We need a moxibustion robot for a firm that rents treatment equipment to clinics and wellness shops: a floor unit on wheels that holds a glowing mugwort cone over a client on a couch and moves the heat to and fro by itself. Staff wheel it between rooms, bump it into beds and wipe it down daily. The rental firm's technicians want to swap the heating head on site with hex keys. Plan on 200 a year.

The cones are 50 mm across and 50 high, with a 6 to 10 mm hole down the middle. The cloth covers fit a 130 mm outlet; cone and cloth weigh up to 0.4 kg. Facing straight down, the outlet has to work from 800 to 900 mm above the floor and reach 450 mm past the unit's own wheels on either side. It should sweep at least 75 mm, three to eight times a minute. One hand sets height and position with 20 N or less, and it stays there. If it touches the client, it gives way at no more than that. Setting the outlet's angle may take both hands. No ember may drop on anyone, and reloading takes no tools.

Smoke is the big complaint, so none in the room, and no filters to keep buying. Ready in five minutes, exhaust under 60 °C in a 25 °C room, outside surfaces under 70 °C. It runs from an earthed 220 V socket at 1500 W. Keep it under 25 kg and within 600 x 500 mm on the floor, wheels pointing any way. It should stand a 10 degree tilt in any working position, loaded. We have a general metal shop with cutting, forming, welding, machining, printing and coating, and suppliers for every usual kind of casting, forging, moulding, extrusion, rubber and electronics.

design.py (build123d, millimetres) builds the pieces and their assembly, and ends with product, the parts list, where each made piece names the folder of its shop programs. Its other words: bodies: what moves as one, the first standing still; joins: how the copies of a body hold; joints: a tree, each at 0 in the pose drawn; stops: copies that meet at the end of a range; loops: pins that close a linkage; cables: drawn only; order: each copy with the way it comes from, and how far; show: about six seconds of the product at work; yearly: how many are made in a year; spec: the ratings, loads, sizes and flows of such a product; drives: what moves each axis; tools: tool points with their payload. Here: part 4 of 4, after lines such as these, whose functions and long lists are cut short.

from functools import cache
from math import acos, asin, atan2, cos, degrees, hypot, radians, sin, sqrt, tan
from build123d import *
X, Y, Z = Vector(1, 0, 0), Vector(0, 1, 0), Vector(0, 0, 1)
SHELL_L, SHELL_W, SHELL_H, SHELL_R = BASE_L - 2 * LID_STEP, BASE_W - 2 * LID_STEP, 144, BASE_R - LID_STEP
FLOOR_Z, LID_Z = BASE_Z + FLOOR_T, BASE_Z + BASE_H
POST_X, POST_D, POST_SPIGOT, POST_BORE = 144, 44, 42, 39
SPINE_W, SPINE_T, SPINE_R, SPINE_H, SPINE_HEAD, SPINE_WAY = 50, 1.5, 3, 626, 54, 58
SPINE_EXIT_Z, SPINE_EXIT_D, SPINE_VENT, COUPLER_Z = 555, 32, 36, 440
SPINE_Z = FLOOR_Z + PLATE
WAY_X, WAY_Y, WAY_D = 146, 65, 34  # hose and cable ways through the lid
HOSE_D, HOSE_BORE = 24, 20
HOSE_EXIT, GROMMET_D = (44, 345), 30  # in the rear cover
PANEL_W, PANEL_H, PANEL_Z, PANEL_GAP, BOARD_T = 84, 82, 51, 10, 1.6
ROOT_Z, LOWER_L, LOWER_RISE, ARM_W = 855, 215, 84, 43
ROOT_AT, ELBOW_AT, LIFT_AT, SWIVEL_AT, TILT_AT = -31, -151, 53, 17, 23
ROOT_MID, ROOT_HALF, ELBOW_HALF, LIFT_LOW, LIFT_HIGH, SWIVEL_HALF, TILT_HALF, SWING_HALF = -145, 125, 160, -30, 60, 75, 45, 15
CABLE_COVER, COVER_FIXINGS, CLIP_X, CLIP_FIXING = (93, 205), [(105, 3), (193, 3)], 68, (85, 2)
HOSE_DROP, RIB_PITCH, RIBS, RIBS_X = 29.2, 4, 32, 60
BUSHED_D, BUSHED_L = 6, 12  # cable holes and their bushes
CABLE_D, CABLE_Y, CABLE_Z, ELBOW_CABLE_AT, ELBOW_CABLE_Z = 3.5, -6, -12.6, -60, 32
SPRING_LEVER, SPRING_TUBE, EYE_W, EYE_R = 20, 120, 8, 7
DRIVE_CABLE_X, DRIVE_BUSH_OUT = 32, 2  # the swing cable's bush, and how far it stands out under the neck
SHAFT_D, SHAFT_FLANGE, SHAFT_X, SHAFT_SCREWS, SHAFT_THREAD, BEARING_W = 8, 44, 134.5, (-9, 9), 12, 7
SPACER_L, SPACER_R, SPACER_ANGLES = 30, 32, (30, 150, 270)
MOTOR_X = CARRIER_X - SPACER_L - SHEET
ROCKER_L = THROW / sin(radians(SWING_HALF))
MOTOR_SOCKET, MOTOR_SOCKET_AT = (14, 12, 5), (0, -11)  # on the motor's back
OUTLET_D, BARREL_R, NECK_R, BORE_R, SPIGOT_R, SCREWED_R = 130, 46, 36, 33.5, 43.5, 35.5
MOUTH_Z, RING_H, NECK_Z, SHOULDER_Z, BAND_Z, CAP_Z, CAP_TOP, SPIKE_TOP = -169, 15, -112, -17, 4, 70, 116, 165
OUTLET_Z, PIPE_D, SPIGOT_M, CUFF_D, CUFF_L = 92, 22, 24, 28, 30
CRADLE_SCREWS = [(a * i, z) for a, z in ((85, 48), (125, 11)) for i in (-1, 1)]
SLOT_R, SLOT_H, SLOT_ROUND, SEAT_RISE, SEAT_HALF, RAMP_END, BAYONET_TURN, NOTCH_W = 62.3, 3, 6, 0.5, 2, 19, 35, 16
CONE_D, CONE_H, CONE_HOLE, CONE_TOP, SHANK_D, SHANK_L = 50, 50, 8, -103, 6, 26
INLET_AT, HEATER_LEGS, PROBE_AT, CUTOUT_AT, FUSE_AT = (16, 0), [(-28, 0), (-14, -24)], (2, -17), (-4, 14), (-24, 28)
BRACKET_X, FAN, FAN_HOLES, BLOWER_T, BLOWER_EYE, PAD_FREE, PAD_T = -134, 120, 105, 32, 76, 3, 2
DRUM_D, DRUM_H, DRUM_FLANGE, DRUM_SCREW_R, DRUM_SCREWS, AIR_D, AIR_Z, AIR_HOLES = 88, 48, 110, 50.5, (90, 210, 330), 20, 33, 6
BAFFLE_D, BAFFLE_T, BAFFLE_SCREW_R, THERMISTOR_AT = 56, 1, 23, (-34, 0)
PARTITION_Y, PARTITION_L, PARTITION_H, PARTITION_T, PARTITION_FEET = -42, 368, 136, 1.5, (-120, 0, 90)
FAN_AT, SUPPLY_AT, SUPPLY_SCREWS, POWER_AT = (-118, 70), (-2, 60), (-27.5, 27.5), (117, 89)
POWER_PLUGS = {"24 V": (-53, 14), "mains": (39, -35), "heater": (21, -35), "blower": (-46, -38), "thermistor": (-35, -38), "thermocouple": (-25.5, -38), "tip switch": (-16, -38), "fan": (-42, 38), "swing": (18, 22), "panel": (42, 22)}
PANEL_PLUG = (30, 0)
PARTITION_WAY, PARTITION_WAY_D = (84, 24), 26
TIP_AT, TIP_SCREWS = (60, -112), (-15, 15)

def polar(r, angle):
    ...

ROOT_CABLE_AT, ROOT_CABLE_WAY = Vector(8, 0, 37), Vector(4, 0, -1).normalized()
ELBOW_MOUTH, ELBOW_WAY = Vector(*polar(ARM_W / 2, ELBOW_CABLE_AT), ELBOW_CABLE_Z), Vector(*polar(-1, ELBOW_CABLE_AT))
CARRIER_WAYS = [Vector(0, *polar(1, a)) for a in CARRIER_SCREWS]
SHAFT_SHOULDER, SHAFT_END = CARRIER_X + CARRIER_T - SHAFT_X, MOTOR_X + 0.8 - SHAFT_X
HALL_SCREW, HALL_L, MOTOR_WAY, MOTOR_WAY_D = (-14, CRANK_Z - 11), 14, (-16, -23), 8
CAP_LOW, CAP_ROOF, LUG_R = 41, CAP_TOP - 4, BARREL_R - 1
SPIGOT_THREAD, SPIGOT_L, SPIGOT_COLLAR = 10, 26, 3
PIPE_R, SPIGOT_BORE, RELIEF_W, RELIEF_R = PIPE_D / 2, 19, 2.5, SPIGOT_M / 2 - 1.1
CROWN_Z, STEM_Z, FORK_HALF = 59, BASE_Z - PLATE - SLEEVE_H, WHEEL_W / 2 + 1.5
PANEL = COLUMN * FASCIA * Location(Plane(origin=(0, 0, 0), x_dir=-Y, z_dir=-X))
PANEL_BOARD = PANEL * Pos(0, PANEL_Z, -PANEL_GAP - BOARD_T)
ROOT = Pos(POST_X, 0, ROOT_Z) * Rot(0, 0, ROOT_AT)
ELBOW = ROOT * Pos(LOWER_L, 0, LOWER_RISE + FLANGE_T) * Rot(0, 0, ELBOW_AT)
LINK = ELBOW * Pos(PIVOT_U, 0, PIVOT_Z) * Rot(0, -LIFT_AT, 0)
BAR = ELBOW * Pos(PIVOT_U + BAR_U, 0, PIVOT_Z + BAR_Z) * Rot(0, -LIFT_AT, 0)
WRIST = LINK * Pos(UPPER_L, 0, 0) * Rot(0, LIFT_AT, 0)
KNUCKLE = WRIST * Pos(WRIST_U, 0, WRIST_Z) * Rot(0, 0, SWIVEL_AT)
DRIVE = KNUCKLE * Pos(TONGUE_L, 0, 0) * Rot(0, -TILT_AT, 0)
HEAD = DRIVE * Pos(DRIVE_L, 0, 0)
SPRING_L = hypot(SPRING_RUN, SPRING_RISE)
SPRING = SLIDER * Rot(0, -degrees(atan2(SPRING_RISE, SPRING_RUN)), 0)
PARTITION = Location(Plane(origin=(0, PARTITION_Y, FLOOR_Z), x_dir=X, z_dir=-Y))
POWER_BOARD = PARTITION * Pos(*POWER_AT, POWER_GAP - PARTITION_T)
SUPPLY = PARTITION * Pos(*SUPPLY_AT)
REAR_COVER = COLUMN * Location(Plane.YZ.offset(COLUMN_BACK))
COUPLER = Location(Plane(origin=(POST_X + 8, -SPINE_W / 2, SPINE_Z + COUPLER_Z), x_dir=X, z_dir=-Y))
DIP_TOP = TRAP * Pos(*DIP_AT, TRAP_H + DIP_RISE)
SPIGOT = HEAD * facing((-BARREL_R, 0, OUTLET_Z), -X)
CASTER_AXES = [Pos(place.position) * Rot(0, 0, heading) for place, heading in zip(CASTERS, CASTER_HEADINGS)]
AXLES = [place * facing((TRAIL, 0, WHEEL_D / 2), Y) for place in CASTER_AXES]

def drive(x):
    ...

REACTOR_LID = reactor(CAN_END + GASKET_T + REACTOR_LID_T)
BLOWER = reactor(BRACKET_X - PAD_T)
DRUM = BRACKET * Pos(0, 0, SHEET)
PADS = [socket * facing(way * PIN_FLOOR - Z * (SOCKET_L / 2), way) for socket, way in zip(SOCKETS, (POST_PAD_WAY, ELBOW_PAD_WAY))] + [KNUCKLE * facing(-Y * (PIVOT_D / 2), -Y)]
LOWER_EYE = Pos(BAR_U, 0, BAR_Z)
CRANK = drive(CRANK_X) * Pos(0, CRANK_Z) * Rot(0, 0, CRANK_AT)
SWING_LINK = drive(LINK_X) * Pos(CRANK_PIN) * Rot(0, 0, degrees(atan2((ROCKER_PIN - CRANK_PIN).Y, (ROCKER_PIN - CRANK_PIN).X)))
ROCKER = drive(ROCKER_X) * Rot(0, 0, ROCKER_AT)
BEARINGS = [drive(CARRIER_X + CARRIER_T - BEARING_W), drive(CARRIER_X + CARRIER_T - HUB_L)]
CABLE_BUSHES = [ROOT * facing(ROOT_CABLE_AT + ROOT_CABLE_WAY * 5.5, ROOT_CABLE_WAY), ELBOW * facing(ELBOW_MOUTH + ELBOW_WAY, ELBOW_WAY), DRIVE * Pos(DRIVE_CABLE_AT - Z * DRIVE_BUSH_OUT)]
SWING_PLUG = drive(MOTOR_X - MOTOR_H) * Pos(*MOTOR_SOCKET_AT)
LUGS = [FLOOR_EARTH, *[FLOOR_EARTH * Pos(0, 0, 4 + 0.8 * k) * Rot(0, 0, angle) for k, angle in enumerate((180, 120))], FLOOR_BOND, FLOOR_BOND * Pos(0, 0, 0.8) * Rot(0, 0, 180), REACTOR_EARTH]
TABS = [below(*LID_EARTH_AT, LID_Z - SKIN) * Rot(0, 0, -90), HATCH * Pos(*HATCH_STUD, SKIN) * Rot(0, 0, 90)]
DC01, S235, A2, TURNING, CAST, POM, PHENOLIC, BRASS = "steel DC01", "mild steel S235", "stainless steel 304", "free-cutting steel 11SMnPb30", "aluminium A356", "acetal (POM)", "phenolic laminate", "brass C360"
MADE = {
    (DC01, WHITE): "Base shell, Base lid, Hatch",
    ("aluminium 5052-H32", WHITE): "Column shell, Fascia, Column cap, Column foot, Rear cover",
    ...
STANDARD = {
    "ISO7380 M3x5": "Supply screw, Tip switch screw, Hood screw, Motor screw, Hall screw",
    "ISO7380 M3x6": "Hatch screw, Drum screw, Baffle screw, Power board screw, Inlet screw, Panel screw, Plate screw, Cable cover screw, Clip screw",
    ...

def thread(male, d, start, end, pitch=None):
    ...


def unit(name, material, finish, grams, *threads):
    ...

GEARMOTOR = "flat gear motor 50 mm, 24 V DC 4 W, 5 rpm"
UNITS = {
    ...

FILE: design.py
    "Disc spring": unit("disc spring washer DIN 2093 A16", "spring steel", "blackened steel", 1),
    "Clutch spring": unit("disc spring washer DIN 2093 B16", "spring steel", "blackened steel", 0.7),
    **{name: unit("hex spacer M3 x 30, male-female", "aluminium", "aluminium", 2, thread(True, 3, SPACER_L, SPACER_L + 5), thread(False, 3, 0, 7)) for name in ("Spacer", "Baffle spacer")},
    "Gearmotor case": unit(GEARMOTOR, "steel", "zinc steel", 100),
    "Gearmotor shaft": unit(GEARMOTOR, "steel", "steel", 3),
    "Hall switch": unit("Hall switch sensor 5 V on a carrier", "FR4", "black plastic", 1),
    "Fine screen": unit("stainless wire mesh disc, 40 mesh, bound edge", A2, "stainless steel", 10),
    "Coarse screen": unit("stainless wire mesh disc, 10 mesh, bound edge", A2, "stainless steel", 12),
    "Moxa cone": unit("moxa cone 50 x 50", "felt", "#d9c398 felt", 40),  # pressed mugwort wool in paper
}
PIECES = {name: {"folder": name.lower().replace(" ", "_"), "material": material, "finish": finish} for (material, finish), names in MADE.items() for name in names.split(", ")}
PIECES |= {name: {"bought": size} for size, names in STANDARD.items() for name in names.split(", ")} | UNITS
PIECES["Knuckle bush"] = PIECES["Pivot bush"]
for black in ("Cradle screw", "Housing screw", "Outrigger screw", "Cable cover screw", "Lower cover screw", "Bar dowel", "Keeper dowel", "Elbow lock screw"):
    PIECES[black]["finish"] = "blackened steel"
for hot_or_wet in ("Reactor screw", "Stand screw", "Heater nut", "Hood screw", "Liner screw", "Spike rod", "Spike nut"):
    PIECES[hot_or_wet] |= {"material": A2, "finish": "stainless steel"}
for in_stainless_sheet in ("Stand nut", "Flange nut", "Bond stud"):
    PIECES[in_stainless_sheet] |= {"material": "stainless steel 420", "finish": "stainless steel"}
PIECES["Trap seal"]["material"] = "rubber FKM"
PIECES["Root cap"]["flexible"] = True
PIECES["Swing shaft"]["threads"] = [thread(True, SHAFT_D, SHAFT_END, SHAFT_END + SHAFT_THREAD), *[thread(False, 4, (0, y, 0), (0, y, SHAFT_SHOULDER + 1)) for y in SHAFT_SCREWS]]
PIECES["Hose spigot"]["threads"] = [thread(True, SPIGOT_M, -RELIEF_W, -SPIGOT_THREAD, 1.5)]
PIECES["Top cap"]["threads"] = [thread(False, SPIGOT_M, (-BARREL_R, 0, OUTLET_Z), (9 - BARREL_R, 0, OUTLET_Z), 1.5), thread(False, 3, CAP_TOP, CAP_ROOF)]
PIECES["Cone holder"]["threads"] = [thread(False, 3, SHANK_L, SHANK_L - 10)]


def all_of(name, count, first=1):
    return [f"{name}-{k}" for k in range(first, first + count)]


def one(names):
    """Copies by name; a name without a number is the first copy."""
    return [n if n[-1].isdigit() else f"{n}-1" for n in names.split(", ")]


def at(place, *p):
    return [round(v, 3) for v in (place * Pos(*(p or (0, 0, 0)))).position]


def way(place, direction):
    return [round(v, 6) for v in (place * Pos(Vector(direction).normalized())).position - place.position]


def hinge(name, on, moves, place, axis, **more):
    return {"name": name, "type": "hinge", "on": on, "moves": moves, "at": at(place), "axis": way(place, axis), **more}


def joined(how, piece, others):
    return [[other, one(piece)[0], how] for other in (one(others) if isinstance(others, str) else others)]


def put(copies, place=Pos(0, 0, 0), direction=Z, travel=40, **more):
    return {"put": one(copies) if isinstance(copies, str) else copies, "from": way(place, direction), "travel": travel, **more}


def first(copies):
    return {"put": one(copies)}


def moved(copies, place, *moves):
    """Put in by several straight moves, listed from its place outward."""
    return {"put": one(copies) if isinstance(copies, str) else copies, "path": [[round(v * Vector(m).length, 3) for v in way(place, m)] for m in moves]}


def wound(copies):
    return {"put": one(copies), "in_place": "wound"}


def group(name, *steps):
    return {"group": name, "steps": list(steps)}


def run(body, place, *points):
    """Stations of a cable on one body: (x, y, z), or (x, y, z, heading) where a hole or plug sets its heading."""
    return [(body, Vector(at(place, *p[:3])), way(place, p[3]) if len(p) > 3 else None) for p in points]


def cable(d, finish, *runs):
    """Between set headings it follows the arc through each station's neighbours."""
    stations, through = sum(runs, []), []
    for k, (body, p, heading) in enumerate(stations):
        if not heading:
            a, b = p - stations[k - 1][1], stations[k + 1][1] - p
            heading = way(WORLD, a * b.length**2 + b * a.length**2)
        through.append([body, list(p), heading])
    return {"d": d, "finish": finish, "through": through}


def lead(d, finish, *points):
    return cable(d, finish, run("frame", WORLD, *points))


def plug(name, dx=0, out=12, end=6):
    """The last stations of a lead: square into its socket on the power board."""
    x, y = POWER_PLUGS[name]
    return [(*at(POWER_BOARD, x + dx, y, BOARD_T + height), Y) for height in (out, end)]


def through_partition(dx, dz):
    return [(PARTITION_WAY[0] + dx, PARTITION_Y + y, FLOOR_Z + PARTITION_WAY[1] + dz, -Y) for y in (5, -12)]


def terminal(x):
    """A screw of the power supply's terminal strip."""
    return (*at(SUPPLY, x, 43, 16), Y)


def lug(k, out=-1):
    """The barrel of an earth lug; the lead comes in, or leaves it."""
    return (*at(LUGS[k], 16, 0, 2), Vector(way(LUGS[k], X * out)))


def tab(k):
    """The receptacle on an earth tab, where its lead leaves."""
    return (*at(TABS[k], 14.5, 0, 2.4), Vector(way(TABS[k], X)))


def on_lid(p, height, out=1):
    """A terminal on the reactor's lid; the lead leaves it, or comes in."""
    return (*at(REACTOR_LID, *p, height), X * out)


WORLD = Pos(0, 0, 0)
INLET_BACK = SHELL_L / 2 - 26
LIVE, NEUTRAL, EARTH, GLASS, LEAD = "brown plastic", "blue plastic", "#8fb832 plastic", "#e8e4d8 plastic", "black plastic"
product = {
    "name": "Qubo moxibustion robot",
    "yearly": 200,
    "pieces": PIECES,
    "bodies": {
        "frame": ["Floor plate-1"],
        "lower link": one("Lower link, Lower cover, Lower cover screw-1, Lower cover screw-2, Root cap, Swivel pin-1, Root lock screw, Swivel bush-2, Swivel bush-3, Stop dowel-2, Friction pad-2, Friction screw-2, Cable bush-1"),
        "elbow": one("Elbow block, Swivel pin-2, Elbow lock screw, Spring slider, Slider dowel, Adjuster, Keeper dowel, Cable bush-2") + all_of("Pivot bush", 2) + all_of("Friction bush", 2),
        "upper link": one("Upper link, Top trim") + all_of("Pivot pin", 2) + all_of("Pivot screw", 4) + all_of("Wave washer", 4),
        "lower bar": one("Lower bar, Cable cover, Hose clip, Clip screw, Smoke hose") + all_of("Cable cover screw", 2) + all_of("Bar dowel", 2) + all_of("Bar nut", 3),
        "spring rod": ["Gas spring rod-1"],
        "spring tube": ["Gas spring tube-1"],
        "wrist": one("Wrist block, Wrist dowel, Swivel stop") + all_of("Pivot bush", 2, 3) + all_of("Friction bush", 2, 3),
        "knuckle": one("Knuckle, Knuckle bush-1, Knuckle bush-2, Friction pad-3, Friction screw-3") + all_of("Friction disc", 2),
        "drive": one("Drive housing, Tilt bolt, Thrust plate, Thrust dowel, Disc spring, Tilt knob, Bearing carrier, Swing stop, Motor plate, Gearmotor case, Motor socket, Hall standoff, Hall switch, Hall screw, Plate grommet, Cable bush-3")
        + [c for name, count in (("Housing screw", 3), ("Bearing outer ring", 2), ("Spacer", 3), ("Plate screw", 3), ("Motor screw", 2), ("Motor nut", 2)) for c in all_of(name, count)],
        "crank": one("Gearmotor shaft, Crank, Crank magnet, Hub screw, Crank pin"),
        "swing link": one("Swing link, Rocker pin"),
        # the rocker turns with the head until its clutch slips, at 0.8 N m
        "head": one("Cradle, Swing shaft, Bearing spacer, Clutch collar, Rocker, Clutch spring, Clutch nut, Neck, Band, Top cap, Hose spigot, Hose cuff-2, Hose clamp-2, Liner, Liner wrap, Spike guide, Spike rod, Spike nut, Cone holder, Moxa cone")
        + one("Liner flange, Liner top, Hood, Reflector, Foil lining, Guard ring, Grille, Fine screen, Screen spacer, Coarse screen")
        + [c for name, count in (("Bearing inner ring", 2), ("Shaft screw", 2), ("Cradle screw", 4), ("Hood screw", 3), ("Liner screw", 3)) for c in all_of(name, count)],
        **{f"caster {k}": [f"Caster fork-{k}", f"Caster brake-{k}"] for k in range(1, 5)},
        **{f"wheel {k}": [f"Caster hub-{k}", f"Caster tyre-{k}"] for k in range(1, 5)},
    },
    "joins": [
        # TIG seams; the lid's posts are stud-welded
        *joined("weld", "Base shell", "Floor plate"),
        *joined("weld", "Base lid", all_of("Lid post", 4)),
        *[[f"Caster sleeve-{k}", f"Outrigger-{k}", "weld"] for k in range(1, 5)],
        *joined("weld", "Spine", "Spine foot, Spine collar, Spine head"),
        *joined("weld", "Spine head", "Post"),
        *joined("weld", "Column shell", "Fascia, Column cap, Column foot"),
        *joined("weld", "Fascia", "Column cap"),
        *joined("weld", "Reactor can", "Reactor front, Reactor flange"),
        *joined("weld", "Reactor front", "Short pipe-1"),
        *joined("weld", "Reactor lid", "Short pipe-2"),
        *joined("weld", "Trap body", "Trap floor, Short pipe-3"),
        *joined("weld", "Trap lid", "Dip pipe"),
        *joined("weld", "Liner", "Liner flange, Liner top, Spike guide"),
        *joined("press", "Floor plate", all_of("Floor nut", 8) + all_of("Earth stud", 2)),
        *joined("glue", "Floor plate", "Exhaust duct"),
        *joined("press", "Base lid", "Bond stud-1"),
        *joined("press", "Hatch", "Bond stud-3"),
        *joined("press", "Mixer drum", "Sensor nut"),
        *joined("press", "Blower bracket", all_of("Bracket nut", 2) + all_of("Blower standoff", 3)),
        *joined("press", "Motor plate", "Motor nut-1, Motor nut-2, Hall standoff"),
        *joined("press", "Base shell", all_of("Inlet nut", 2) + all_of("Hatch nut", 4)),
        *joined("press", "Column shell", all_of("Cover nut", 6)),
        *joined("press", "Fascia", all_of("Panel standoff", 4)),
        *joined("press", "Partition", all_of("Fan nut", 4) + all_of("Partition nut", 3) + all_of("Power standoff", 4)),
        *joined("press", "Reactor front", all_of("Stand nut", 2)),
        *joined("press", "Reactor flange", [*all_of("Stand nut", 2, 3), *all_of("Flange nut", 6), "Bond stud-2"]),
        *joined("press", "Trap floor", all_of("Stand nut", 2, 5)),
        *joined("press", "Catalyst mat", "Catalyst, Reactor can"),
        *joined("press", "Reactor can", "Heat sleeve, Heat plug"),
        *joined("press", "Trap seal", "Trap body"),
        *[j for half in all_of("Blanket half", 2) for j in joined("clamp", half, all_of("Blanket band", 2))],
        *joined("press", "Coupling hose", "Short pipe-2, Short pipe-3"),
        *joined("clamp", "Coupling hose", all_of("Coupling clamp", 2)),
        *joined("press", "Hose cuff-1", "Dip pipe"),
        *joined("clamp", "Hose cuff-1", "Hose clamp-1"),
        *joined("press", "Hose cuff-2", "Hose spigot"),
        *joined("clamp", "Hose cuff-2", "Hose clamp-2"),
        *joined("glue", "Fascia", "Panel lens"),
        *joined("glue", "Spine", "Cable coupler"),
        *joined("glue", "Gearmotor case", "Motor socket"),
        *joined("glue", "Knuckle", all_of("Friction disc", 2)),
        *joined("solder", "Panel board", all_of("Touch key", 5)),
        *joined("press", "Post", "Swivel bush-1, Post bush, Stop dowel-1"),
        *joined("press", "Lower link", "Swivel bush-2, Swivel bush-3, Stop dowel-2, Cable bush-1"),
        *joined("snap", "Lower link", "Root cap"),
        *joined("press", "Elbow block", [*all_of("Pivot bush", 2), *all_of("Friction bush", 2), "Keeper dowel-1", "Cable bush-2"]),
        *joined("press", "Drive housing", "Cable bush-3, Thrust dowel"),
        *joined("press", "Spring slider", "Slider dowel"),
        *joined("press", "Lower bar", all_of("Bar dowel", 2) + all_of("Bar nut", 3)),
        *joined("snap", "Upper link", "Top trim"),
        *joined("clamp", "Hose clip", "Smoke hose"),
        *joined("press", "Wrist block", [*all_of("Pivot bush", 2, 3), *all_of("Friction bush", 2, 3), "Wrist dowel-1", "Swivel stop-1"]),
        *joined("press", "Knuckle", all_of("Knuckle bush", 2)),
        *joined("press", "Bearing carrier", "Bearing outer ring-1, Bearing outer ring-2, Swing stop"),
        *joined("glue", "Crank", "Crank pin, Crank magnet"),  # retaining compound
        *joined("press", "Swing link", "Rocker pin"),
        *joined("press", "Cone holder", "Moxa cone"),
        *joined("snap", "Guard ring", "Hood"),  # the sponge snaps the tabs into their seats
    ],
    "joints": [
        hinge("root", "frame", "lower link", ROOT, Z, range=[ROOT_MID - ROOT_HALF - ROOT_AT, ROOT_MID + ROOT_HALF - ROOT_AT], holds_by=one("Friction pad-1, Swivel pin-1")),
        hinge("elbow", "lower link", "elbow", ELBOW, Z, range=[-ELBOW_HALF - ELBOW_AT, ELBOW_HALF - ELBOW_AT], holds_by=one("Friction pad-2, Swivel pin-2")),
        hinge("lift", "elbow", "upper link", LINK, -Y, range=[LIFT_LOW - LIFT_AT, LIFT_HIGH - LIFT_AT], after={"elbow": 45}, holds_by=one("Wave washer-1, Friction bush-1")),
        hinge("level", "upper link", "wrist", WRIST, -Y),
        hinge("bar", "elbow", "lower bar", BAR, -Y),
        hinge("spring eye", "elbow", "spring rod", SPRING, -Y),
        {"name": "spring stroke", "type": "slide", "on": "spring rod", "moves": "spring tube", "at": at(SPRING, SPRING_L - 22 - SPRING_TUBE, 0, 0), "axis": way(SPRING, X)},
        hinge("swivel", "wrist", "knuckle", KNUCKLE, Z, range=[-SWIVEL_HALF - SWIVEL_AT, SWIVEL_HALF - SWIVEL_AT], holds_by=one("Friction pad-3, Wrist dowel")),
        hinge("tilt", "knuckle", "drive", DRIVE, -Y, range=[-TILT_HALF - TILT_AT, TILT_HALF - TILT_AT], holds_by=one("Friction disc-1, Thrust plate")),
        hinge("crank", "drive", "crank", CRANK, Z),
        hinge("swing", "drive", "head", BEARINGS[0], Z),
        hinge("swing link", "crank", "swing link", SWING_LINK, Z),
        *[hinge(f"caster {k}", "frame", f"caster {k}", place * Pos(0, 0, CROWN_Z), Z) for k, place in enumerate(CASTER_AXES, 1)],
        *[hinge(f"wheel {k}", f"caster {k}", f"wheel {k}", place, Z) for k, place in enumerate(AXLES, 1)],
    ],
    "loops": [
        {"between": ["lower bar", "wrist"], "at": at(WRIST * LOWER_EYE), "axis": way(WRIST, Y)},
        {"between": ["spring tube", "upper link"], "at": at(WRIST), "axis": way(WRIST, Y)},
        {"between": ["swing link", "head"], "at": at(ROCKER, ROCKER_L, 0, 0), "axis": way(ROCKER, Z)},
    ],
    "stops": [
        *[{"joint": "root", "at": ROOT_MID + ROOT_HALF * i - ROOT_AT, "between": one("Lower link, Stop dowel-1")} for i in (-1, 1)],
        *[{"joint": "elbow", "at": ELBOW_HALF * i - ELBOW_AT, "between": one("Elbow block, Stop dowel-2")} for i in (-1, 1)],
        {"joint": "lift", "at": LIFT_HIGH - LIFT_AT, "between": one("Upper link, Elbow block")},
        {"joint": "lift", "at": LIFT_LOW - LIFT_AT, "between": one("Upper link, Wrist block")},
        *[{"joint": "swivel", "at": SWIVEL_HALF * i - SWIVEL_AT, "between": one("Knuckle, Swivel stop")} for i in (-1, 1)],
        *[{"joint": "tilt", "at": TILT_HALF * i - TILT_AT, "between": one("Drive housing, Knuckle")} for i in (-1, 1)],
    ],
    # 0.5 N m at the crank gives 1.7 N m or more at the head, which swings 15 degrees each way; a hand that turns it further slips the clutch as far as the stop dowel at 16, and the next stroke slips it back
    "drives": [{"joint": "crank", "by": one("Gearmotor case, Gearmotor shaft"), "rated": 0.5, "peak": 0.8, "speed": 30}],
    "tools": [{"on": "Guard ring-1", "at": at(HEAD, 0, 0, MOUTH_Z), "payload_kg": 0.4}],
    # Rails
    #   220 V, 7 A: inlet with 10 A fuse and two-pole switch -> power supply and power board; the switch stops everything.
    #   Earth: inlet -> floor stud -> supply (and by its case the partition) and reactor; second floor stud -> lid and hatch, each on a push-on tab. Column and arm carry 24 V at most.
    #   24 V, 3.2 A: power supply -> power board.   5 V, 0.5 A: regulator on the power board -> panel board, Hall switch, amplifier.
    # Loads and inputs, each on the plug of its name; no plug fits another's socket
    #   heater 6.4 A: relay (10 A) and triac (16 A) in the live lead, then cut-out and thermal fuse; 1 mm2 in glass sleeving
    #   blower 1.7 A with its speed signal, fan 0.2 A, swing motor 0.17 A (0.5 A stalled): a low-side MOSFET and a diode each
    #   Hall switch: three cores of the swing cable.   Thermocouple: amplifier.   Thermistor: divider.   Tip switch: in series with the relay's coil
    "cables": [
        # clip and grommet hold it fast: its bow at the wrist gives to swivel and tilt, and its loop behind the column to root and elbow
        cable(
            HOSE_D, "#8e8e8e plastic",
            run("head", SPIGOT, (0, 0, SPIGOT_COLLAR + CUFF_L, Z)),
            run("drive", DRIVE, (46, -3, 89), (-11, -24, 62)),
            run("wrist", WRIST, (37, -32, -20)),
            run("lower bar", BAR, (216, -6.5, -29.5), (RIBS_X + RIBS * RIB_PITCH, 0, -HOSE_DROP, -X)),
        ),
        cable(
            HOSE_D, "#8e8e8e plastic",
            run("lower bar", BAR, (RIBS_X, 0, -HOSE_DROP, -X)),
            run("lower link", ROOT, (140, -19, 99), (155, 23, 92), (160, 62, 69), (135, 86, 39), (91, 88, 16)),
            run("frame", WORLD, (232, 56, 838), (220, 76, 770), (204, 124, 640), (204, 150, 530, -Z), (226, 112, 462), (248, 62, 505), (240, 46, 562), (*at(REAR_COVER, *HOSE_EXIT, 10), -X), (*at(REAR_COVER, *HOSE_EXIT, -6), -X)),
            run("frame", WORLD, (126, 52, 540, -Z), (136, 60, 420), (WAY_X, WAY_Y, 300, -Z), (*at(DIP_TOP, 0, 0, 8), -Z)),
        ),
        # the swing cable, 5 cores: a loop of slack in the bell, under wrist and bar, down both hollow pins and the spine to the coupler
        cable(
            CABLE_D, LEAD,
            run("drive", SWING_PLUG, (MOTOR_SOCKET[0] / 2, 0, -2.5, X), (25, 14, -3), (14, 26, -5), (5, 25, -10)),
            run("drive", DRIVE, (DRIVE_CABLE_X + 12, 0, 6, -X)),
            run("drive", CABLE_BUSHES[2], (0, 0, BUSHED_L, -Z), (0, 0, 0, -Z)),
            run("knuckle", KNUCKLE, (56, 4, -66)),
            run("wrist", WRIST, (46, 22, -66)),
            run("lower bar", BAR, (CABLE_COVER[1] + 2, CABLE_Y, CABLE_Z, -X), (CABLE_COVER[0], CABLE_Y, CABLE_Z, -X), (CLIP_X, CABLE_Y, CABLE_Z - 1.6, -X), (34, -17, -14)),
            run("elbow", ELBOW, (50, -32, 22), (24, -29, 31), (*polar(20, ELBOW_CABLE_AT), ELBOW_CABLE_Z, ELBOW_WAY), (*polar(8.5, ELBOW_CABLE_AT), ELBOW_CABLE_Z, ELBOW_WAY), (*polar(-2.5, ELBOW_CABLE_AT), ELBOW_CABLE_Z - 11, -Z)),
            run("lower link", ROOT, (LOWER_L + 3, 0, 57.2, -Z), (LOWER_L - 8, 0, 46.2, -X), (180, -2, 49), (130, -5, 58), (70, -5, 45), (32, 0, 31, (-1, 0, 0.25)), (11, 0, 36.2, (-1, 0, 0.25)), (-2.7, 0, 25.5, -Z)),
            run("frame", WORLD, (POST_X, 0, 800, -Z), (POST_X, 0, 700, -Z), (POST_X, -SPINE_W / 2, SPINE_Z + SPINE_EXIT_Z, (0, -1, -0.7)), (150, -52, 620)),
            run("frame", COUPLER, (0, 13, 6, -Y)),
        ),
        # the base's swing lead and the panel's cable are plugged in before the lid goes on, and stand up through its way
        cable(CABLE_D, LEAD, run("frame", COUPLER, (0, -13, 6, -Y)), run("frame", WORLD, (160, -36, 470), (160, -72, 400), (135, -78, 362), (118, -60, 325), (126, -60, 290), (139, -70, 255, -Z), (139, -71, 228, -Z), plug("swing")[1])),
        # the motor's two leads and the Hall switch's three wires end in the motor's socket
        *[cable(1, colour, run("drive", SWING_PLUG, (dx, 22, 0, -Z), (dx, 16, -5), (dx, MOTOR_SOCKET[1] / 2, -2.5, -Y))) for dx, colour in ((-1.5, "red plastic"), (1.5, LEAD))],
        *[
            cable(1, colour, run("drive", drive(MOTOR_X) * Pos(dx, 0, 0), (HALL_SCREW[0], HALL_SCREW[1] - 3.5, 4.8, -Y), (-15.5, -13, 9), (*MOTOR_WAY, 1, -Z), (-16, -21, -14)), run("drive", SWING_PLUG, (-14, dx - 4, -2), (-MOTOR_SOCKET[0] / 2, dx, -2.5, X)))
            for dx, colour in ((-1.2, "red plastic"), (0, "white plastic"), (1.2, LEAD))
        ],

        cable(4.5, "grey plastic", run("frame", PANEL_BOARD, (*PANEL_PLUG, -6, -Z)), run("frame", WORLD, (136, -46, 706), (160, -72, 650), (128, -74, 590), (160, -70, 530), (128, -50, 470), (140, -45, 400), (162, -58, 330), (151, -73, 265, -Z), (151, -73.5, 228, -Z), plug("panel")[1])),
        lead(2.6, LIVE, (INLET_BACK, -102, 134, -X), (149, -94, 148), *plug("mains", -4, 26)),
        lead(2.6, NEUTRAL, (INLET_BACK, -96, 120, -X), (146, -102, 134), (156, -96, 152), *plug("mains", 4, 26)),
        lead(2.2, LIVE, (INLET_BACK, -106, 134, -X), (90, -108, 158), (0, -94, 194), terminal(-38)),
        lead(2.2, NEUTRAL, (INLET_BACK, -92, 120, -X), (90, -100, 152), (6, -90, 192), terminal(-28)),
        lead(2.6, EARTH, (INLET_BACK, -108, 117, -X), (148, -106, 110), lug(0)),
        lead(2.2, EARTH, (*terminal(-18)[:3], -Y), (12, -100, 190), (66, -96, 140), (84, -102, 112), lug(1)),
        lead(2.2, EARTH, lug(5, 1), (73, -14, 123), (82, -25, 119), *through_partition(0, -7), (94, -72, 112), lug(2)),  # in glass sleeving
        lead(2.2, EARTH, tab(0), (100, 112, 232), (84, 132, 200), (60, 134, 160), (48, 133, 122), (54, 132, 107), lug(4)),
        lead(2.2, EARTH, tab(1), (140, 134, 200), (124, 130, 214), (112, 130, 190), (120, 131, 140), (118, 132, 112), lug(3)),
        lead(4, "red plastic", (*terminal(24)[:3], -Y), (43, -84, 204), *plug("24 V", 0, 16)),
        lead(2.6, GLASS, on_lid(CUTOUT_AT, 18), (105, 44, 182), (106, 8, 140), *through_partition(4, -4), (106, -88, 128), (126, -96, 146), *plug("heater", -3.8, 30, 12)),
        lead(2.6, GLASS, on_lid((CUTOUT_AT[0], CUTOUT_AT[1] + 5), 18), (103, 52, 201), on_lid(FUSE_AT, 16, -1)),
        lead(2.6, GLASS, on_lid((FUSE_AT[0] - 3, FUSE_AT[1]), 16), (102, 26, 192), on_lid(HEATER_LEGS[0], 18, -1)),
        lead(2.6, GLASS, on_lid(HEATER_LEGS[1], 18), (105, 34, 144), (100, -6, 130), *through_partition(5, 1), (110, -88, 130), (134, -96, 146), *plug("heater", 3.8, 30, 12)),
        *[lead(1.4, colour, on_lid((PROBE_AT[0] + dx, PROBE_AT[1]), 12), (100 - dx, 54, 140), (96 - dx, 10, 136), *through_partition(-dx, 5), (87 - dx, -78, 141), *plug("thermocouple", -1.25 * dx)) for dx, colour in ((-1, "red plastic"), (1, "white plastic"))],
        lead(2, GLASS, (*at(DRUM, THERMISTOR_AT[0] - 3, THERMISTOR_AT[1], DRUM_H + 5.5), -Y), (-76, -4, 168), (-52, -18, 156), (10, -20, 132), (66, -22, 127), *through_partition(-5, 2), (80, -76, 140), *plug("thermistor")),
        lead(3, LEAD, (*at(BLOWER, 2 - FAN / 2, 0, -BLOWER_T / 2), -Y), (-138, -14, 162), (-80, -18, 130), (10, -18, 120), (64, -20, 120), *through_partition(-4, -4), (76, -78, 136), *plug("blower")),
        lead(2.5, LEAD, (*at(PARTITION, FAN_AT[0] + FAN / 2, FAN_AT[1] + 44, 18), X), (0, -70, 222), (58, -78, 226), *plug("fan")),
        lead(2.5, LEAD, (*TIP_AT, FLOOR_Z + 22, Z), (72, -106, 142), (94, -82, 150), *plug("tip switch")),
    ],
    # Service: the mains fuse is in the inlet. Behind the hatch lie the cut-out's button, the thermal fuse, the trap and, with the trap out, heater and catalyst.
    # Panel board, hose and the swing cable's coupler lie behind the rear cover; the head comes off by the housing's three screws, one plug and one hose clamp.
    # For blower and electrics the lid's earth is pulled off its tab through the hatch, the column's plugs and the hose are parted, and column and lid are lifted off.
    "order": [
        first("Floor plate"),
        put("Base shell", travel=10),
        put(all_of("Inlet nut", 2), direction=-X),
        put(all_of("Hatch nut", 4), direction=-Y),
        put(all_of("Floor nut", 8), travel=160),
        put(all_of("Earth stud", 2), direction=-Z),
        *[group(f"outrigger {k}", first(f"Outrigger-{k}"), put(f"Caster sleeve-{k}", direction=-Z)) for k in range(1, 5)],
        *[put([f"@outrigger {k}"], direction=-Z) for k in range(1, 5)],
        put(all_of("Outrigger screw", 8), direction=-Z),
        *[put([f"Caster {part}-{k}" for part in ("stem", "fork", "brake", "hub", "tyre")], direction=-Z) for k in range(1, 5)],
        put("Mains inlet", direction=X),
        put(all_of("Inlet screw", 2), direction=X),
        *[put(name, travel=160) for name in ("Earth lug-1", "Earth nut-1", "Earth lug-2", "Earth lug-3", "Earth nut-2", "Earth lug-4", "Earth lug-5", "Earth nut-3", "Exhaust duct")],
        put("Tip switch", travel=160),
        put(all_of("Tip switch screw", 2), travel=160),
        group(
            "heater", first("Heater"), put("Heat plug", direction=X), group("reactor lid", first("Reactor lid"), put("Short pipe-2", direction=X)), put(["@reactor lid"], direction=X),
            put(all_of("Heater nut", 2), direction=X), put("Thermocouple, Cut-out", direction=X, travel=90), put("Thermal fuse", direction=X),
        ),
        group("catalyst", first("Catalyst"), wound("Catalyst mat")),
        group("trap", first("Trap floor"), put(all_of("Stand nut", 2, 5)), put("Trap body"), put("Short pipe-3", direction=-X)),
        group("trap lid", first("Trap lid"), put("Dip pipe", travel=110), put("Trap seal", direction=-Z)),
        group("front", first("Reactor front"), put(all_of("Stand nut", 2), travel=130), put("Short pipe-1", direction=-X)),
        group("flange", first("Reactor flange"), put(all_of("Stand nut", 2, 3), travel=130), put([*all_of("Flange nut", 6), "Bond stud-2"], direction=-X)),
        group(
            "burner", first("Reactor can"), put(["@front"], direction=-X), put(["@flange"], direction=X), put(["@catalyst"], direction=X, travel=140), put("Heat sleeve", direction=X, travel=90), put("Blanket half-1", direction=Y, travel=80),
            put("Blanket half-2", direction=-Y, travel=80), wound("Blanket band-1"), wound("Blanket band-2"), put("Reactor gasket", direction=X), put(["@heater"], direction=X, travel=90), put(all_of("Reactor screw", 6), direction=X),
            put("Earth lug-6", direction=X), put("Earth nut-4", direction=X), put("Coupling hose", direction=X),
            put("Coupling clamp-1", direction=X), put("Coupling clamp-2", direction=X), put(["@trap"], direction=X), put(["@trap lid"], travel=90),
        ),
        put(all_of("Ceramic spacer", 6), travel=160),
        put(["@burner"], travel=160),
        put(all_of("Stand screw", 6), direction=-Z),
        put("Hose cuff-1"),
        put("Hose clamp-1"),
        group(
            "mixer", first("Mixer drum"), put("Sensor nut", direction=-X, travel=60), put(all_of("Baffle spacer", 3), direction=-X, travel=60), put(all_of("Baffle screw", 3), direction=X),
            put("Baffle", direction=-X), put(all_of("Baffle nut", 3), direction=-X), put("Thermistor", direction=X, travel=60),
        ),
        group(
            "blower", first("Blower bracket"), put(all_of("Bracket nut", 2), travel=140), put(all_of("Blower standoff", 3), direction=X), put(["@mixer"], direction=X), put(all_of("Drum screw", 3), direction=-X),
            put(all_of("Drum nut", 3), direction=X), put("Blower pad", direction=-X), put("Blower", direction=-X), put(all_of("Blower screw", 3), direction=-X, travel=50),
        ),
        moved(["@blower"], WORLD, (-13, 0, 0), (0, 0, 160)),
        put(all_of("Bracket screw", 2), direction=-Z),
        group(
            "electrics", first("Partition"), put(all_of("Partition nut", 3), travel=150), put(all_of("Fan nut", 4) + all_of("Power standoff", 4), direction=Y), put("Partition grommet", direction=-Y), put("Cooling fan, Power supply, Power board", direction=-Y),
            put(all_of("Fan screw", 4) + all_of("Power board screw", 4), direction=-Y), put(all_of("Supply screw", 2), direction=Y),
        ),
        put(["@electrics"], travel=160),
        put(all_of("Partition screw", 3), direction=-Z),
        put("Ballast", direction=-Z),
        put(all_of("Ballast screw", 4), direction=-Z),
        group(
            "spine", first("Spine"), put("Spine collar", direction=-Z, travel=160), put("Spine foot", direction=-Z), put("Spine head"), put("Post"), put("Post bush"), put("Swivel bush-1, Stop dowel-1"),
            put("Spine grommet", direction=-Y),
        ),
        put(["@spine"], travel=160),
        put(all_of("Spine screw", 4), direction=-Z),
        group("lid", first("Base lid"), put(all_of("Lid post", 4), direction=-Z), put("Bond stud-1"), put("Earth tab-1", direction=-Z), put("Earth nut-5", direction=-Z)),
        group("panel", first("Panel board"), put(all_of("Touch key", 5), PANEL)),
        group(
            "column", first("Column shell"), put("Fascia", PANEL), put("Column cap"), put("Column foot", direction=-Z), put(all_of("Cover nut", 6), direction=-X, travel=20),
            put(all_of("Panel standoff", 4), PANEL), put("Panel lens", PANEL), put(["@panel"], PANEL, -Z, 110), put(all_of("Panel screw", 4), PANEL, -Z),
        ),
        put(["@lid"], travel=800),
        put(all_of("Lid screw", 4), direction=-Z),
        put(["@column"], travel=650),
        moved(all_of("Column screw", 4), WORLD, (0, 0, 30), (90, 0, 0)),
        moved("Cable grommet-1", WORLD, (0, 0, 30), (0, 20.5, 0), (80, 0, 0)),
        moved("Cable grommet-2", WORLD, (0, 0, 30), (0, -20.5, 0), (80, 0, 0)),
        moved("Cable coupler", WORLD, (0, -10, 0), (80, 0, 0)),
        group("hatch", first("Hatch"), put("Bond stud-3", direction=Y), put("Earth tab-2", direction=-Y), put("Earth nut-6", direction=-Y)),
        put(["@hatch"], direction=Y),
        put(all_of("Hatch screw", 4), direction=Y),
        group(
            "lower link", first("Lower link"), moved("Cable bush-1", ROOT, ROOT_CABLE_WAY * 14, (0, 0, -50)), put("Swivel bush-2, Stop dowel-2"), put("Swivel bush-3", direction=-Z),
            put("Swivel pin-1", direction=-Z), put("Root lock screw", ROOT, -X),
        ),
        group("gas spring", first("Gas spring rod, Gas spring tube"), put("Spring slider", ELBOW, -X), put("Slider dowel", ELBOW, Y)),
        group(
            "wrist", first("Wrist block"), put("Friction bush-3", WRIST, Y), put("Friction bush-4", WRIST, -Y), moved("Pivot bush-3", WRIST, (0, -7, 0), (0, 0, -30)), moved("Pivot bush-4", WRIST, (0, 7, 0), (0, 0, -30)),
            group("knuckle", first("Knuckle"), put("Knuckle bush-1"), put("Knuckle bush-2", direction=-Z), put("Friction disc-1", KNUCKLE, Y), put("Friction disc-2", KNUCKLE, -Y)),
            put(["@knuckle"], WRIST, X), put("Wrist dowel", travel=50), put("Swivel stop", direction=-Z),
            put("Friction pad-3", PADS[2]), put("Friction screw-3", PADS[2]),
        ),
        group("bar", first("Lower bar"), put(all_of("Bar nut", 3), BAR)),
        # with the slider wound right down and the link at its highest, the gas spring is slack, and its eye is pinned by hand
        group(
            "upper arm", first("Elbow block"), put("Swivel pin-2", direction=-Z), put("Elbow lock screw", ELBOW, -Y), put("Cable bush-2", CABLE_BUSHES[1], -Z, 20),
            put("Friction bush-1", ELBOW, Y), put("Friction bush-2", ELBOW, -Y), moved("Pivot bush-1", ELBOW, (0, -7, 0), (30, 0, 0)), moved("Pivot bush-2", ELBOW, (0, 7, 0), (30, 0, 0)),
            put(["@gas spring"], ELBOW, X), put("Adjuster", travel=60), put("Keeper dowel", ELBOW, Y), put(["@bar"], BAR, -Z), put("Bar dowel-1", BAR, Y), put(["@wrist"], WRIST, X), put("Bar dowel-2", BAR, Y),
            put("Wave washer-1, Wave washer-3", LINK, Y), put("Wave washer-2, Wave washer-4", LINK, -Y), put("Upper link", LINK, Z, 70),
            put(all_of("Pivot pin", 2), LINK, Y, 50), put("Pivot screw-1, Pivot screw-3", LINK, Y), put("Pivot screw-2, Pivot screw-4", LINK, -Y), put("Top trim", LINK),
            put("Cable cover, Hose clip", BAR, -Z), put("Cable cover screw-1, Cable cover screw-2, Clip screw", BAR, -Z),
        ),
        group("housing", first("Drive housing"), put("Cable bush-3", CABLE_BUSHES[2], -Z, 20), put("Thrust dowel", DRIVE, Y), moved("Thrust plate", DRIVE, (0, -9, 0), (-40, 0, 0))),
        # the swing cable is threaded through the arm on the bench with bare contacts, and its two plug housings are then clipped on
        group(
            "arm", {"put": ["@lower link"]}, put(["@upper arm"], travel=60), put("Friction pad-2", PADS[1]), put("Friction screw-2", PADS[1]),
            put(["@housing"], DRIVE, X), put("Tilt bolt", DRIVE, -Y, 50), put("Disc spring", DRIVE, Y), put("Tilt knob", DRIVE, Y),
            put("Lower cover", direction=-Z), put(all_of("Lower cover screw", 2), direction=-Z), put("Root cap"),
        ),
        put(["@arm"], travel=60),
        put("Friction pad-1", PADS[0]),
        put("Friction screw-1", PADS[0]),
        group("crank", first("Crank"), put("Crank magnet", CRANK, -Y)),
        group("linkage", first("Rocker"), put("Swing link", DRIVE, -X), put("Rocker pin", DRIVE, X), put(["@crank"], DRIVE, -X), put("Crank pin", DRIVE, X)),
        group(
            "motor", first("Motor plate"), put("Motor nut-1, Motor nut-2, Plate grommet", DRIVE, X), put("Hall standoff", DRIVE, -X), put("Gearmotor case, Gearmotor shaft", DRIVE, -X),
            put(all_of("Motor screw", 2), DRIVE, -X), put("Hall switch", DRIVE, X), put("Hall screw", DRIVE, X), put("Motor socket", DRIVE, -X),
        ),
        group("guard", first("Guard ring"), put("Grille", HEAD), put("Fine screen", HEAD), put("Screen spacer", HEAD), put("Coarse screen", HEAD)),
        group("liner", first("Liner"), put("Spike guide", HEAD, -Z), put("Liner flange", HEAD, -Z), put("Liner top", HEAD), wound("Liner wrap")),
        group("neck", first("Neck"), put(["@liner"], HEAD, -Z, 90), put(all_of("Liner screw", 3), HEAD, Z, 70)),
        group(
            "cap", first("Top cap"), put("Hose spigot", SPIGOT), put("Spike rod", HEAD, Z, 220), put("Spike nut", HEAD, Z, 60), put("Hose cuff-2", SPIGOT), put("Hose clamp-2", SPIGOT),
        ),
        group(
            "head", first("Bearing carrier"), put("Swing stop", DRIVE, X), put("Bearing outer ring-1, Bearing inner ring-1", DRIVE, X), put("Swing shaft", DRIVE, X, 50), put("Bearing spacer", DRIVE, -X),
            put("Bearing outer ring-2, Bearing inner ring-2", DRIVE, -X), put("Clutch collar", DRIVE, -X), put("Clutch spring", DRIVE, -X), put(["@linkage"], DRIVE, -X), put("Clutch nut", DRIVE, -X),
            put(all_of("Spacer", 3), DRIVE, -X), put(["@motor"], DRIVE, -X), put(all_of("Plate screw", 3), DRIVE, -X), put("Hub screw", CRANK, -X),
            put("Cradle", DRIVE, X), put(all_of("Shaft screw", 2), DRIVE, X, 90), put(["@neck"], HEAD, X, 80), put("Band", HEAD, Z, 70),
            put("Hood", HEAD, -Z), put("Reflector", HEAD, -Z, 60), put("Foil lining", HEAD, -Z, 60), put(all_of("Hood screw", 3), HEAD, -Z, 60),
            put(["@cap"], HEAD, Z, 210), *[put(f"Cradle screw-{k}", HEAD, polar(1, a)) for k, (a, _) in enumerate(CRADLE_SCREWS, 1)], put("Cone holder", HEAD, -Z, 100),
        ),
        put(["@head"], DRIVE, X, 80),
        *[put(f"Housing screw-{k}", DRIVE, direction, 20) for k, direction in enumerate(CARRIER_WAYS, 1)],
        put("Smoke hose", BAR, -Z),
        put("Rear cover", direction=X),
        put(all_of("Cover screw", 6), direction=X),
        put("Hose grommet", direction=X),
        put("Moxa cone", HEAD, -Z, 80),
        put(["@guard"], HEAD, -Z, turn={"at": at(HEAD), "axis": way(HEAD, Z), "angle": -BAYONET_TURN}),
    ],
    "show": [
        {"move": {"root": -105, "elbow": 95, "swivel": -SWIVEL_AT}, "seconds": 1.6},
        {"move": {"lift": -63, "tilt": -TILT_AT}, "seconds": 1.4},
        {"move": {"crank": 720}, "seconds": 3.5, "steady": True},
    ],
    # With the arm stretched level, 0.4 kg on the head and the castors trailing inward it stands at about 10 degrees to either side, and at more over back and front;
    # it then takes 22 N downward on the head to tip it, and 6 N lowers the arm.
    "spec": {"grams": 24000, "volts": 220, "watts": 1500, "hot": {"Heater-1": 600, "Moxa cone-1": 600}},
}
